Cell-culture laboratories need a 15 mL conical centrifuge tube with a screw cap. A technician fills it with a cell suspension, closes it, spins the cells into a pellet, opens it and pours off or pipettes the liquid. The tube is then thrown away. Some closed samples are first kept in a freezer. The user must see the pellet and judge the volume without another instrument. Nothing may leak when the tube lies on its side, also after frozen storage.

The tube goes into the racks, rotor adapters and capping machines that laboratories already own. It is sterilised by radiation in its bag, and its outside is wiped with 70% ethanol. Demand is 2 million a year.

| Item | Target or limit |
|---|---|
| Capacity below the closed cap | At least 15 mL |
| Volume reading | 3 to 14 mL, marked at least every 1 mL, within 0.3 mL |
| Spinning | 4,000 x g at the tip, 160 mm from the axis; samples up to 1.2 g/mL |
| Temperature | -80 °C freezer to 37 °C incubator |
| Rack and rotor holes | 17.2 to 17.5 mm, up to 100 mm deep |
| Adapter pocket | 26° included, over the last 22 mm; its bottom takes a tip 5 to 6 mm across |
| Length with cap | 119 to 122 mm |
| Cap outside, for capping machines | 21.3 to 23.5 mm across, 10 to 12 mm high |
| Closing torque to withstand | 0.5 N·m |
| Opening by gloved hand | At most 0.4 N·m and 2 turns |
| Empty mass with cap | At most 7.5 g |
| Factory cost, capped, before bagging | At most €0.10 |

The designer's answer:

**What spinning does to the tube**

The outside is nearly fixed by the holes and the pocket, so the real freedom lies in the wall and the closure. Spinning sets the wall. At 4,000 x g and 160 mm, the square of the angular speed is 4,000 × 9.81 / 0.16 = 245,000 per s². A 15 mL fill reaches about 110 mm above the tip, which is 50 mm from the axis. With a sample of 1.2 g/mL, the pressure 22 mm above the tip is ½ × 1,200 × 245,000 × (0.138² − 0.050²) = 2.4 MPa. It falls to 1.25 MPa at 55 mm and to nothing at the surface.

The full tube weighs about 24.5 g, so it presses on its seat with at most 0.0245 × 4,000 × 9.81 = 960 N. The pocket should take that on the cone. Spread over the 14.6 mm circle at the pocket's edge, it is about 6 MPa.

**A wall that follows the pressure**

The barrel is 16.9 mm across under the thread, which leaves 0.3 mm in the smallest hole, and 15.3 mm at the cone. The cone has the pocket's 26° and a tip radius of 2.8 mm.

A uniform wall loses both ways:
- At 0.85 mm throughout, the foot of the barrel sees 2.35 × 6.8 / 0.85 = 19 MPa. That is only 1.3 times under the yield of warm polypropylene, about 24 MPa.
- At 1.4 mm throughout, the part above 55 mm alone loses 0.55 × 45 × 55 mm³, or 1.4 mL. The tube then holds at most 14.6 mL, and the mass with cap rises above 7.5 g.

So the wall is about 1.35 mm at the foot of the barrel and thins to 0.85 mm at 55 mm. From there to the neck it stays at 0.85. The cone has 1.1 mm, because the pocket backs it. Capacity below the plug is 16.0 mL.

**Polypropylene for the tube**

PET is clearer, but the tube has 5.2 cm³ of plastic. At 1.38 g/cm³ that is 7.2 g before the cap is added, and the cap takes it over the limit. Polypropylene brings the whole product to 6.5 g. It resists ethanol, and a radiation-stable medical grade suits the sterilising. It is hazier than PET, so whether a small pellet shows through the 1.1 mm cone must be checked on mouldings before the grade is fixed.

**Sealing without a third piece**

A liner or an O-ring would seal well, but it adds a piece, a fitting step and another material against the sample. The cost aim rules it out. A flat rim alone depends wholly on thread preload, which fades as plastic creeps in storage.

I mould a ring plug into the cap instead. It hangs 3 mm from the roof and wedges into the mouth. Its land is 15.55 mm across and the seat is 15.3 mm, so the squeeze is 0.25 mm on the diameter. Each is held to ±0.06 mm, which can take away 0.12. At -80 °C the polyethylene plug shrinks more than the neck, by about 60 millionths per kelvin × 100 K × 15.5 mm = 0.09 mm. The worst pair keeps 0.04 mm before creep. The set that plug and neck take in storage comes off that too, and isn't worked out yet.

The mouth has a lead-in 0.5 mm wide and 1.3 mm high. Below the land, the plug tapers 6° a side to a chamfered nose of 14.9 mm, so it enters the 16.3 mm opening freely and wedges in gradually. When the cap is seated, the full squeeze acts over 0.3 mm of height and fades along the taper below. The rim's 0.5 mm land then meets the roof, which is the stop and a second sealing line. The skirt hangs clear of the barrel.

**HDPE for the cap**

A polypropylene cap would shrink with the tube and keep its squeeze in the cold. But it is stiffer, so the plug would drag harder, and it is brittle at -80 °C. HDPE stays tough there and yields more easily to the seat. I accept the lost squeeze.

**Off in under two turns**

The neck carries 6 mm of thread. With one start at 2 mm pitch it would take three turns to leave, which breaks the limit. Two starts give a lead of 4 mm, so the thread lets go after 1.5 turns and the cap is 1 mm clear after 1.75. The lead angle is atan(4 / (π × 18.3)) = 4°, below a friction angle of about 10°, so the cap does not unwind itself.

The neck is 18.8 mm over its crests and the cap's crests are 17.84 mm across, so they overlap by 0.48 mm a side. With friction at the thread and the rim, a torque of 0.5 N·m gives a pull of about 500 / (9.15 × tan 14° + 8.4 × tan 10°) = 130 N. Over 1.5 turns of two ridges, some 83 mm², that is under 2 MPa.

On opening, the plug leaves its seat after 1.5 mm of rise. About 4.5 mm of thread is still engaged then, so the tube vents while the cap is held.

**Lines that cost no extra step**

Printing gives strong contrast and easy numerals, but every tube must be surface-treated, registered, printed and cured. Against €0.10 I let the mould make the scale. There are 26 lines from 2 to 14.5 mL, every 0.5 mL, each 0.5 mm wide and 0.1 mm deep. Whole millilitres have long lines and halves have short ones.

Each height is worked from the volume of the bore. The 2 mL line is 29.5 mm above the tip, clear of the cone. The 14.5 mL line is at 107.3 mm, just under the cap's skirt at 108.5 mm. At the 5.5 mL line, 54 mm up, the stress is 1.28 × 7.07 / 0.77 = 11.8 MPa.

**Moulding two million of each**

Blow moulding would control only the outside of the barrel, and the scale depends on the bore. Both pieces are injection moulded. A tool of about 16 cavities needs 125,000 shots a year.

The tube is gated at its tip, so plastic flows up the barrel from the thick wall to the thin one and no weld line forms. The barrel tapers about half a degree a side to release. Two splits form the neck thread and the scale and open sideways. The lines are centred on one split and span at most 125°, so they come free. Two fine seams remain down the barrel.

The cap forms on a core that unscrews, so its thread runs on up to the rounded corner under the roof. The 72 grip flutes run along the pull, with 0.75° of draft. The gate sits in a recess 0.3 mm deep, which keeps its stub low.

**From mould to bag**

Nothing is bought in. Tubes and caps are moulded in a clean room, and rims, plugs and gates are inspected. The tube is held, and the cap drops on from above and is screwed to a set torque of about 0.5 N·m. Samples are tested for leaks, volume and spinning. The rest are bagged and irradiated.

**Check against the brief**

| Target | Verdict |
|---|---|
| Capacity | Met: 16.0 mL |
| Reading | Range and steps met: 2 to 14.5 mL by 0.5; accuracy to be tested on mouldings |
| Spinning | To be tested. The worst place is the cone just above the pocket: 2.43 × 6.2 / (1.11 × cos 13°) = 14 MPa, 1.7 times under warm yield. At 4,640 x g, the acceleration I rate it for, it is 16 MPa and 1.5 times |
| -80 to 37 °C, no leaks | To be tested on aged, frozen samples |
| Holes and pocket | Met: 16.9 mm barrel, 26° cone, skirt at 108.5 mm |
| Length | Met: 120 mm |
| Cap outside | Met: 22.5 × 11.5 mm |
| Closing torque | Met: at 0.5 N·m the thread bears under 2 MPa, and the rim's land of 26 mm² bears 5 MPa; HDPE, the weaker plastic, yields at about 25 MPa |
| Opening | Turns met: 1.75. Torque estimated at 0.25 N·m once the plastics have relaxed. Just after closing at 0.5 N·m it is at least 130 × (9.15 × tan 6° + 8.4 × tan 10°) = 320 N·mm, or 0.32 N·m of the 0.4 allowed; both to be tested |
| Mass | Met: 6.5 g |
| Cost | Not costed; two pieces, no liner and a moulded scale serve it. Material, machine time, tools and inspection must be priced before release |

The weak spots are these:
- The cold seal rests on 0.04 mm in the worst pair, and on a tight moulding tolerance. If creep takes more than that, the squeeze must grow or the tolerance shrink.
- The scale has no numerals, so the user counts long lines up from 2 mL. There is no writing patch.
- The bore is bare polypropylene, and some cells will stick to it.
- Polypropylene is brittle when frozen, so samples must thaw before spinning.
- Water grows by 9% as it freezes, so a tube for the freezer should be filled to 14 mL at most.

design.py (build123d, millimetres) builds the pieces and their assembly, and ends with product, the parts list, where each made piece names the folder of its shop programs. Its other words: bodies: what moves as one, the first standing still; joints: a tree, each at 0 in the pose drawn; holds_by: the pair that keeps a setting, or hand, or load; stops: copies that meet at the end of a range; order: each copy with the way it comes from, and how far; show: about six seconds of the product at work; stands: false if it is held, hung or bolted down; comes_out: pulls right out; tube: a soft hose that may be pinched shut; yearly: how many are made in a year; spec: the ratings, loads, sizes and flows of such a product; lead: screwed in along its way; tolerances: datums, sizes and fits that matter, by piece.

FILE: design.py
"""15 mL conical centrifuge tube with a plug-seal screw cap."""
from math import cos, pi, radians, tan

from build123d import *


# Tube. Length and barrel follow the standard "tube 15", for rack and rotor holes of 17.2 to 17.5.
length = 120
barrel_d = 16.9  # under the thread
cone_h = 23.5
cone_angle = 13  # a side; it leaves the barrel just over half a degree of draft
tip_r = 2.8
shoulder_r = 8  # blend from cone to barrel
cone_wall = 1.1  # backed by the rotor's seat
foot_wall = 1.4  # the barrel's foot bears the highest pressure of spinning
knee_z, knee_wall = 55, 0.85  # the wall thins with that pressure up to here
mouth_d, seat_h = 15.3, 3  # the plug's straight seat
rim_d, rim_h = 17.3, 2.5  # plain rim above the thread
lead_in_w, lead_in_h = 0.5, 1.3  # in the mouth

# Graduations, engraved and centred on the piece's -x, the way that the mould's left split opens.
# The splits leave two fine seams down the barrel, beside the graduations
marks_ml = [n / 2 for n in range(4, 30)]  # 2 to 14.5
mark_w, mark_depth, mark_r = 0.5, 0.11, 0.1  # a vee and its rounded root
long_arc, short_arc = 125, 70  # degrees, at whole and at half millilitres
scale_turn = 20  # degrees from the left toward the front

thread_d, thread_h = 19, 6
pitch, starts = 2, 2
thread_depth, thread_play = 0.68, 0.4  # a side; on the diameter. The cap's crests, 17.84 across, clear the rim
thread_chamfer = 0.4

# Cap, within the 21.3 to 23.5 across of "tube 15".
cap_d, cap_h = 22.5, 11.5
band_h, band_r = 1.2, 0.3  # plain band and its rounded edge
ribs = 72
flute_w, flute_depth, flute_r = 0.8, 0.4, 0.25  # the vee between two ribs, and its rounded root
top_r = 0.4  # rounded top edge
draft = 0.75
roof = 1.3
skirt_bore = 19.6
root_r = 0.6  # inside corners under the roof
plug_root_r = 0.3  # outside the plug, within the mouth's lead-in
plug_h, plug_wall = 3, 0.9
land_h = 1.6  # the plug's straight sealing land, from the roof
plug_angle = 6  # a side, below the land: it wedges the plug into its seat
nose = 0.2  # chamfer that leads the plug in
squeeze = 0.25  # land over seat, on the diameter; about 0.09 of it goes at -80 C
seal_band = 0.06  # plus or minus, on the diameters of land and seat
recess_d, recess_h = 3, 0.3  # the gate breaks on its floor

tube_h = length - roof
neck_z = tube_h - rim_h - thread_h
seat_z = tube_h - seat_h
cap_z = length - cap_h
thread_z = neck_z - cap_z  # where the thread begins inside the cap
foot_r = tip_r / cos(radians(cone_angle)) + (cone_h - tip_r) * tan(radians(cone_angle))
taper = (barrel_d / 2 - foot_r) / (neck_z - cone_h)
foot_z = cone_h - (foot_wall - cone_wall / cos(radians(cone_angle))) / tan(radians(cone_angle))  # of the bore
knee_r = foot_r + (knee_z - cone_h) * taper - knee_wall
mouth_r = mouth_d / 2
foot_taper = (knee_r - foot_r + foot_wall) / (knee_z - foot_z)  # the bore under the knee
bore_taper = (mouth_r - knee_r) / (seat_z - knee_z)  # and over it
plug_r = mouth_r + squeeze / 2
ceiling = cap_h - roof
lead = pitch * starts
opening = 360 * (thread_h + 1) / lead  # degrees from the seat until the cap is 1 clear of the thread
UP = (Align.CENTER, Align.CENTER, Align.MIN)


def radius(z):
    """Outside radius of the barrel at height z."""
    return foot_r + (z - cone_h) * taper


def envelope(inset, foot, *top):
    """Tip and cone up to the point foot, inset from the outside, and the barrel up through the points top."""
    with BuildPart() as solid:
        with BuildSketch(Plane.XZ) as section:
            with BuildLine():
                tip = CenterArc((0, tip_r), tip_r - inset, -90, 90 - cone_angle)
                Polyline(tip @ 1, foot, *top, (0, tube_h), tip @ 0)
            make_face()
            fillet(section.vertices().sort_by_distance(foot)[0], shoulder_r - inset)
        revolve(axis=Axis.Z)
    return solid.part


def bore_solid():
    return envelope(cone_wall, (foot_r - foot_wall, foot_z), (knee_r, knee_z), (mouth_r, seat_z), (mouth_r, tube_h))


def level(ml, knee_ml):
    """Height up to which the bore holds ml, if it holds knee_ml up to the knee."""
    slope = bore_taper if ml > knee_ml else foot_taper
    r = (knee_r**3 + 3000 * slope * (ml - knee_ml) / pi) ** (1 / 3)
    return knee_z + (r - knee_r) / slope


def vee(width, depth, root):
    """Section of a groove in a face at x = 0: a vee toward -x, its root rounded."""
    with BuildSketch() as section:
        Polygon((-depth, 0), (depth, -width), (depth, width), align=None)
        fillet(section.vertices().sort_by(Axis.X)[0], root)
    return section.sketch


def make_tube():
    bore = bore_solid()
    knee_ml = split(bore, Plane.XY.offset(knee_z), Keep.BOTTOM).volume / 1000
    with BuildPart() as tube:
        # threaded neck, body and bore
        with Locations((0, 0, neck_z)):
            Cylinder(thread_d / 2, thread_h, align=UP)
        chamfer(tube.edges().filter_by(GeomType.CIRCLE), thread_chamfer)
        add(envelope(0, (foot_r, cone_h), (barrel_d / 2, neck_z), (rim_d / 2, neck_z), (rim_d / 2, tube_h)))
        add(bore, mode=Mode.SUBTRACT)
        rim = tube.faces().sort_by(Axis.Z)[-1]
        chamfer(rim.inner_wires()[0].edges(), lead_in_w, lead_in_h, reference=rim)
        # scale
        for ml in marks_ml:
            z = level(ml, knee_ml)
            arc = short_arc if ml % 1 else long_arc
            with BuildSketch(Plane.XZ.rotated((0, 0, 180 - arc / 2))):
                with Locations((radius(z), z)):
                    add(vee(mark_w, mark_depth, mark_r))
            revolve(axis=Axis.Z, revolution_arc=arc, mode=Mode.SUBTRACT)
    return tube.part


def make_cap():
    lean, wedge = tan(radians(draft)), tan(radians(plug_angle))
    nose_r, nose_z = plug_r - (plug_h - land_h - nose) * wedge, ceiling - plug_h
    skirt_root, plug_root = (thread_d / 2, ceiling), (plug_r - plug_wall - plug_h * lean, ceiling)
    with BuildPart() as flute:
        with BuildSketch(Plane.XY.rotated((0, -draft, 0))):
            add(vee(flute_w, flute_depth, flute_r))
        extrude(amount=cap_h)
    with BuildPart() as cap:
        # shell, ribbed above the band
        Cone(cap_d / 2, cap_d / 2 - cap_h * lean, cap_h, align=UP)
        fillet(cap.edges().sort_by(Axis.Z)[0], band_r)
        fillet(cap.edges().sort_by(Axis.Z)[-1], top_r)
        with Locations((0, 0, band_h)), PolarLocations(cap_d / 2 - band_h * lean, ribs):
            add(flute.part, mode=Mode.SUBTRACT)
        # skirt bore, thread, rim groove and sealing plug
        with BuildSketch(Plane.XZ) as hollow:
            Polygon((0, 0), (skirt_bore / 2, 0), (skirt_bore / 2 - thread_z * lean, thread_z - thread_chamfer),
                    (thread_d / 2, thread_z), skirt_root, (plug_r, ceiling), (plug_r, ceiling - land_h),
                    (nose_r, nose_z + nose), (nose_r - nose, nose_z), (plug_r - plug_wall, nose_z), plug_root,
                    (0, ceiling), align=None)
            fillet([hollow.vertices().sort_by_distance(root)[0] for root in (skirt_root, plug_root)], root_r)
            fillet(hollow.vertices().sort_by_distance((plug_r, ceiling))[0], plug_root_r)
        revolve(axis=Axis.Z, mode=Mode.SUBTRACT)
        # gate recess
        with Locations((0, 0, cap_h - recess_h)):
            Cone(recess_d / 2 - recess_h, recess_d / 2, recess_h, align=UP, mode=Mode.SUBTRACT)
    return cap.part


if __name__ == "__main__":
    assembly = Compound(children=[
        Location((0, 0, 0), (0, 0, scale_turn)) * make_tube(),  # Tube-1
        Location((0, 0, cap_z)) * make_cap(),  # Cap-1
    ])

thread = {"d": thread_d, "pitch": pitch, "starts": starts, "form": "round", "depth": thread_depth, "play": thread_play}
neck_thread = {**thread, "male": True, "from": [0, 0, neck_z], "to": [0, 0, neck_z + thread_h]}
cap_thread = {**thread, "male": False, "from": [0, 0, thread_z], "to": [0, 0, ceiling - root_r]}  # up to the roof, so that the core unscrews
seal = ["Cap-1", "Tube-1"]  # the plug wedges in the bore, then the rim lands on the roof
rim_r = (mouth_r + lead_in_w + rim_d / 2) / 2  # middle of the rim's land
band = [-seal_band, seal_band]
weight = 0.065  # N, empty
hole_depth = 100  # of a rack or rotor; the cap stays clear of its top
by_cap = {"grip": "Cap-1", "at": [cap_d / 2, 0, length - cap_h / 2], "source": "worked"}
twist = {**by_cap, "joint": "cap", "hold": "Tube-1", "by": [seal]}

product = {
    "name": "15 mL conical centrifuge tube with screw cap",
    "yearly": 2000000,
    "pieces": {
        "Tube": {"folder": "tube", "material": "PP medical", "finish": "clear", "threads": [neck_thread]},  # a radiation-stable grade
        "Cap": {"folder": "cap", "material": "HDPE", "finish": "#c8de5a plastic", "threads": [cap_thread]},
    },
    "bodies": {"tube": ["Tube-1"], "cap": ["Cap-1"]},
    # Off its thread the cap is lifted away freely; the joint ends there
    "joints": [{"name": "cap", "type": "screw", "on": "tube", "moves": "cap", "at": [0, 0, tube_h], "axis": [0, 0, 1],
                "pitch": lead, "range": [0, opening], "comes_out": True, "holds_by": seal}],
    "stops": [{"joint": "cap", "at": 0, "between": seal}],
    # The cap drops on straight and is screwed only for the length of the thread
    "order": [{"put": ["Tube-1"]},
              {"put": ["Cap-1"], "from": [0, 0, 1], "travel": 15, "lead": lead, "at": [0, 0, tube_h]}],
    "show": [{"move": {"cap": opening}, "seconds": 3}, {"move": {"cap": 0}, "seconds": 3}],
    "stands": False,
    "tolerances": {
        "Tube": {"datums": [[rim_r, 0, tube_h]],  # the rim, and the bore where it seals
                 "features": [{"at": [mouth_r, 0, tube_h - (lead_in_h + seat_h) / 2], "size": band}]},
        "Cap": {"datums": [[rim_r, 0, ceiling]],  # the rim's seat, and the plug
                "features": [{"at": [plug_r, 0, ceiling - land_h / 2], "size": band}]},
    },
    "spec": {
        "size": [cap_d, cap_d, length], "grams": 6.5, "mates": [["Tube-1", "tube 15"]],
        # Sterilised by radiation and used once; never autoclaved.
        "wetted": ["Tube-1", "Cap-1"], "meets": ["water", "ethanol"],
        "range_c": [-80, 40], "celsius": [-80, 40], "rcf": 4640,
        "loads": [{"joint": "cap", "newton_metres": 0.6}],
        "acts": [
            {"act": "lift", "mate": "bench", "grip": "Tube-1", "at": [radius(90), 0, 90], "source": "worked",
             "curve": [[0, weight], [100, weight]]},
            {"act": "screw cap open", **twist, "from": 0, "to": opening,
             "curve": [[0, 250], [8, 135], [45, 105], [90, 55], [135, 2], [opening, 1]]},  # after the plastics have relaxed
            {"act": "screw cap close", **twist, "from": opening, "to": 0,
             "curve": [[opening, 1], [135, 2], [90, 90], [45, 175], [8, 225], [0, 500]]},
            {"act": "tube into hole", **by_cap, "mate": "tube 15 hole", "curve": [[0, -weight], [hole_depth, -weight]]},
            {"act": "tube from hole", **by_cap, "mate": "tube 15 hole", "curve": [[0, weight], [hole_depth, weight]]},
        ],
    },
}
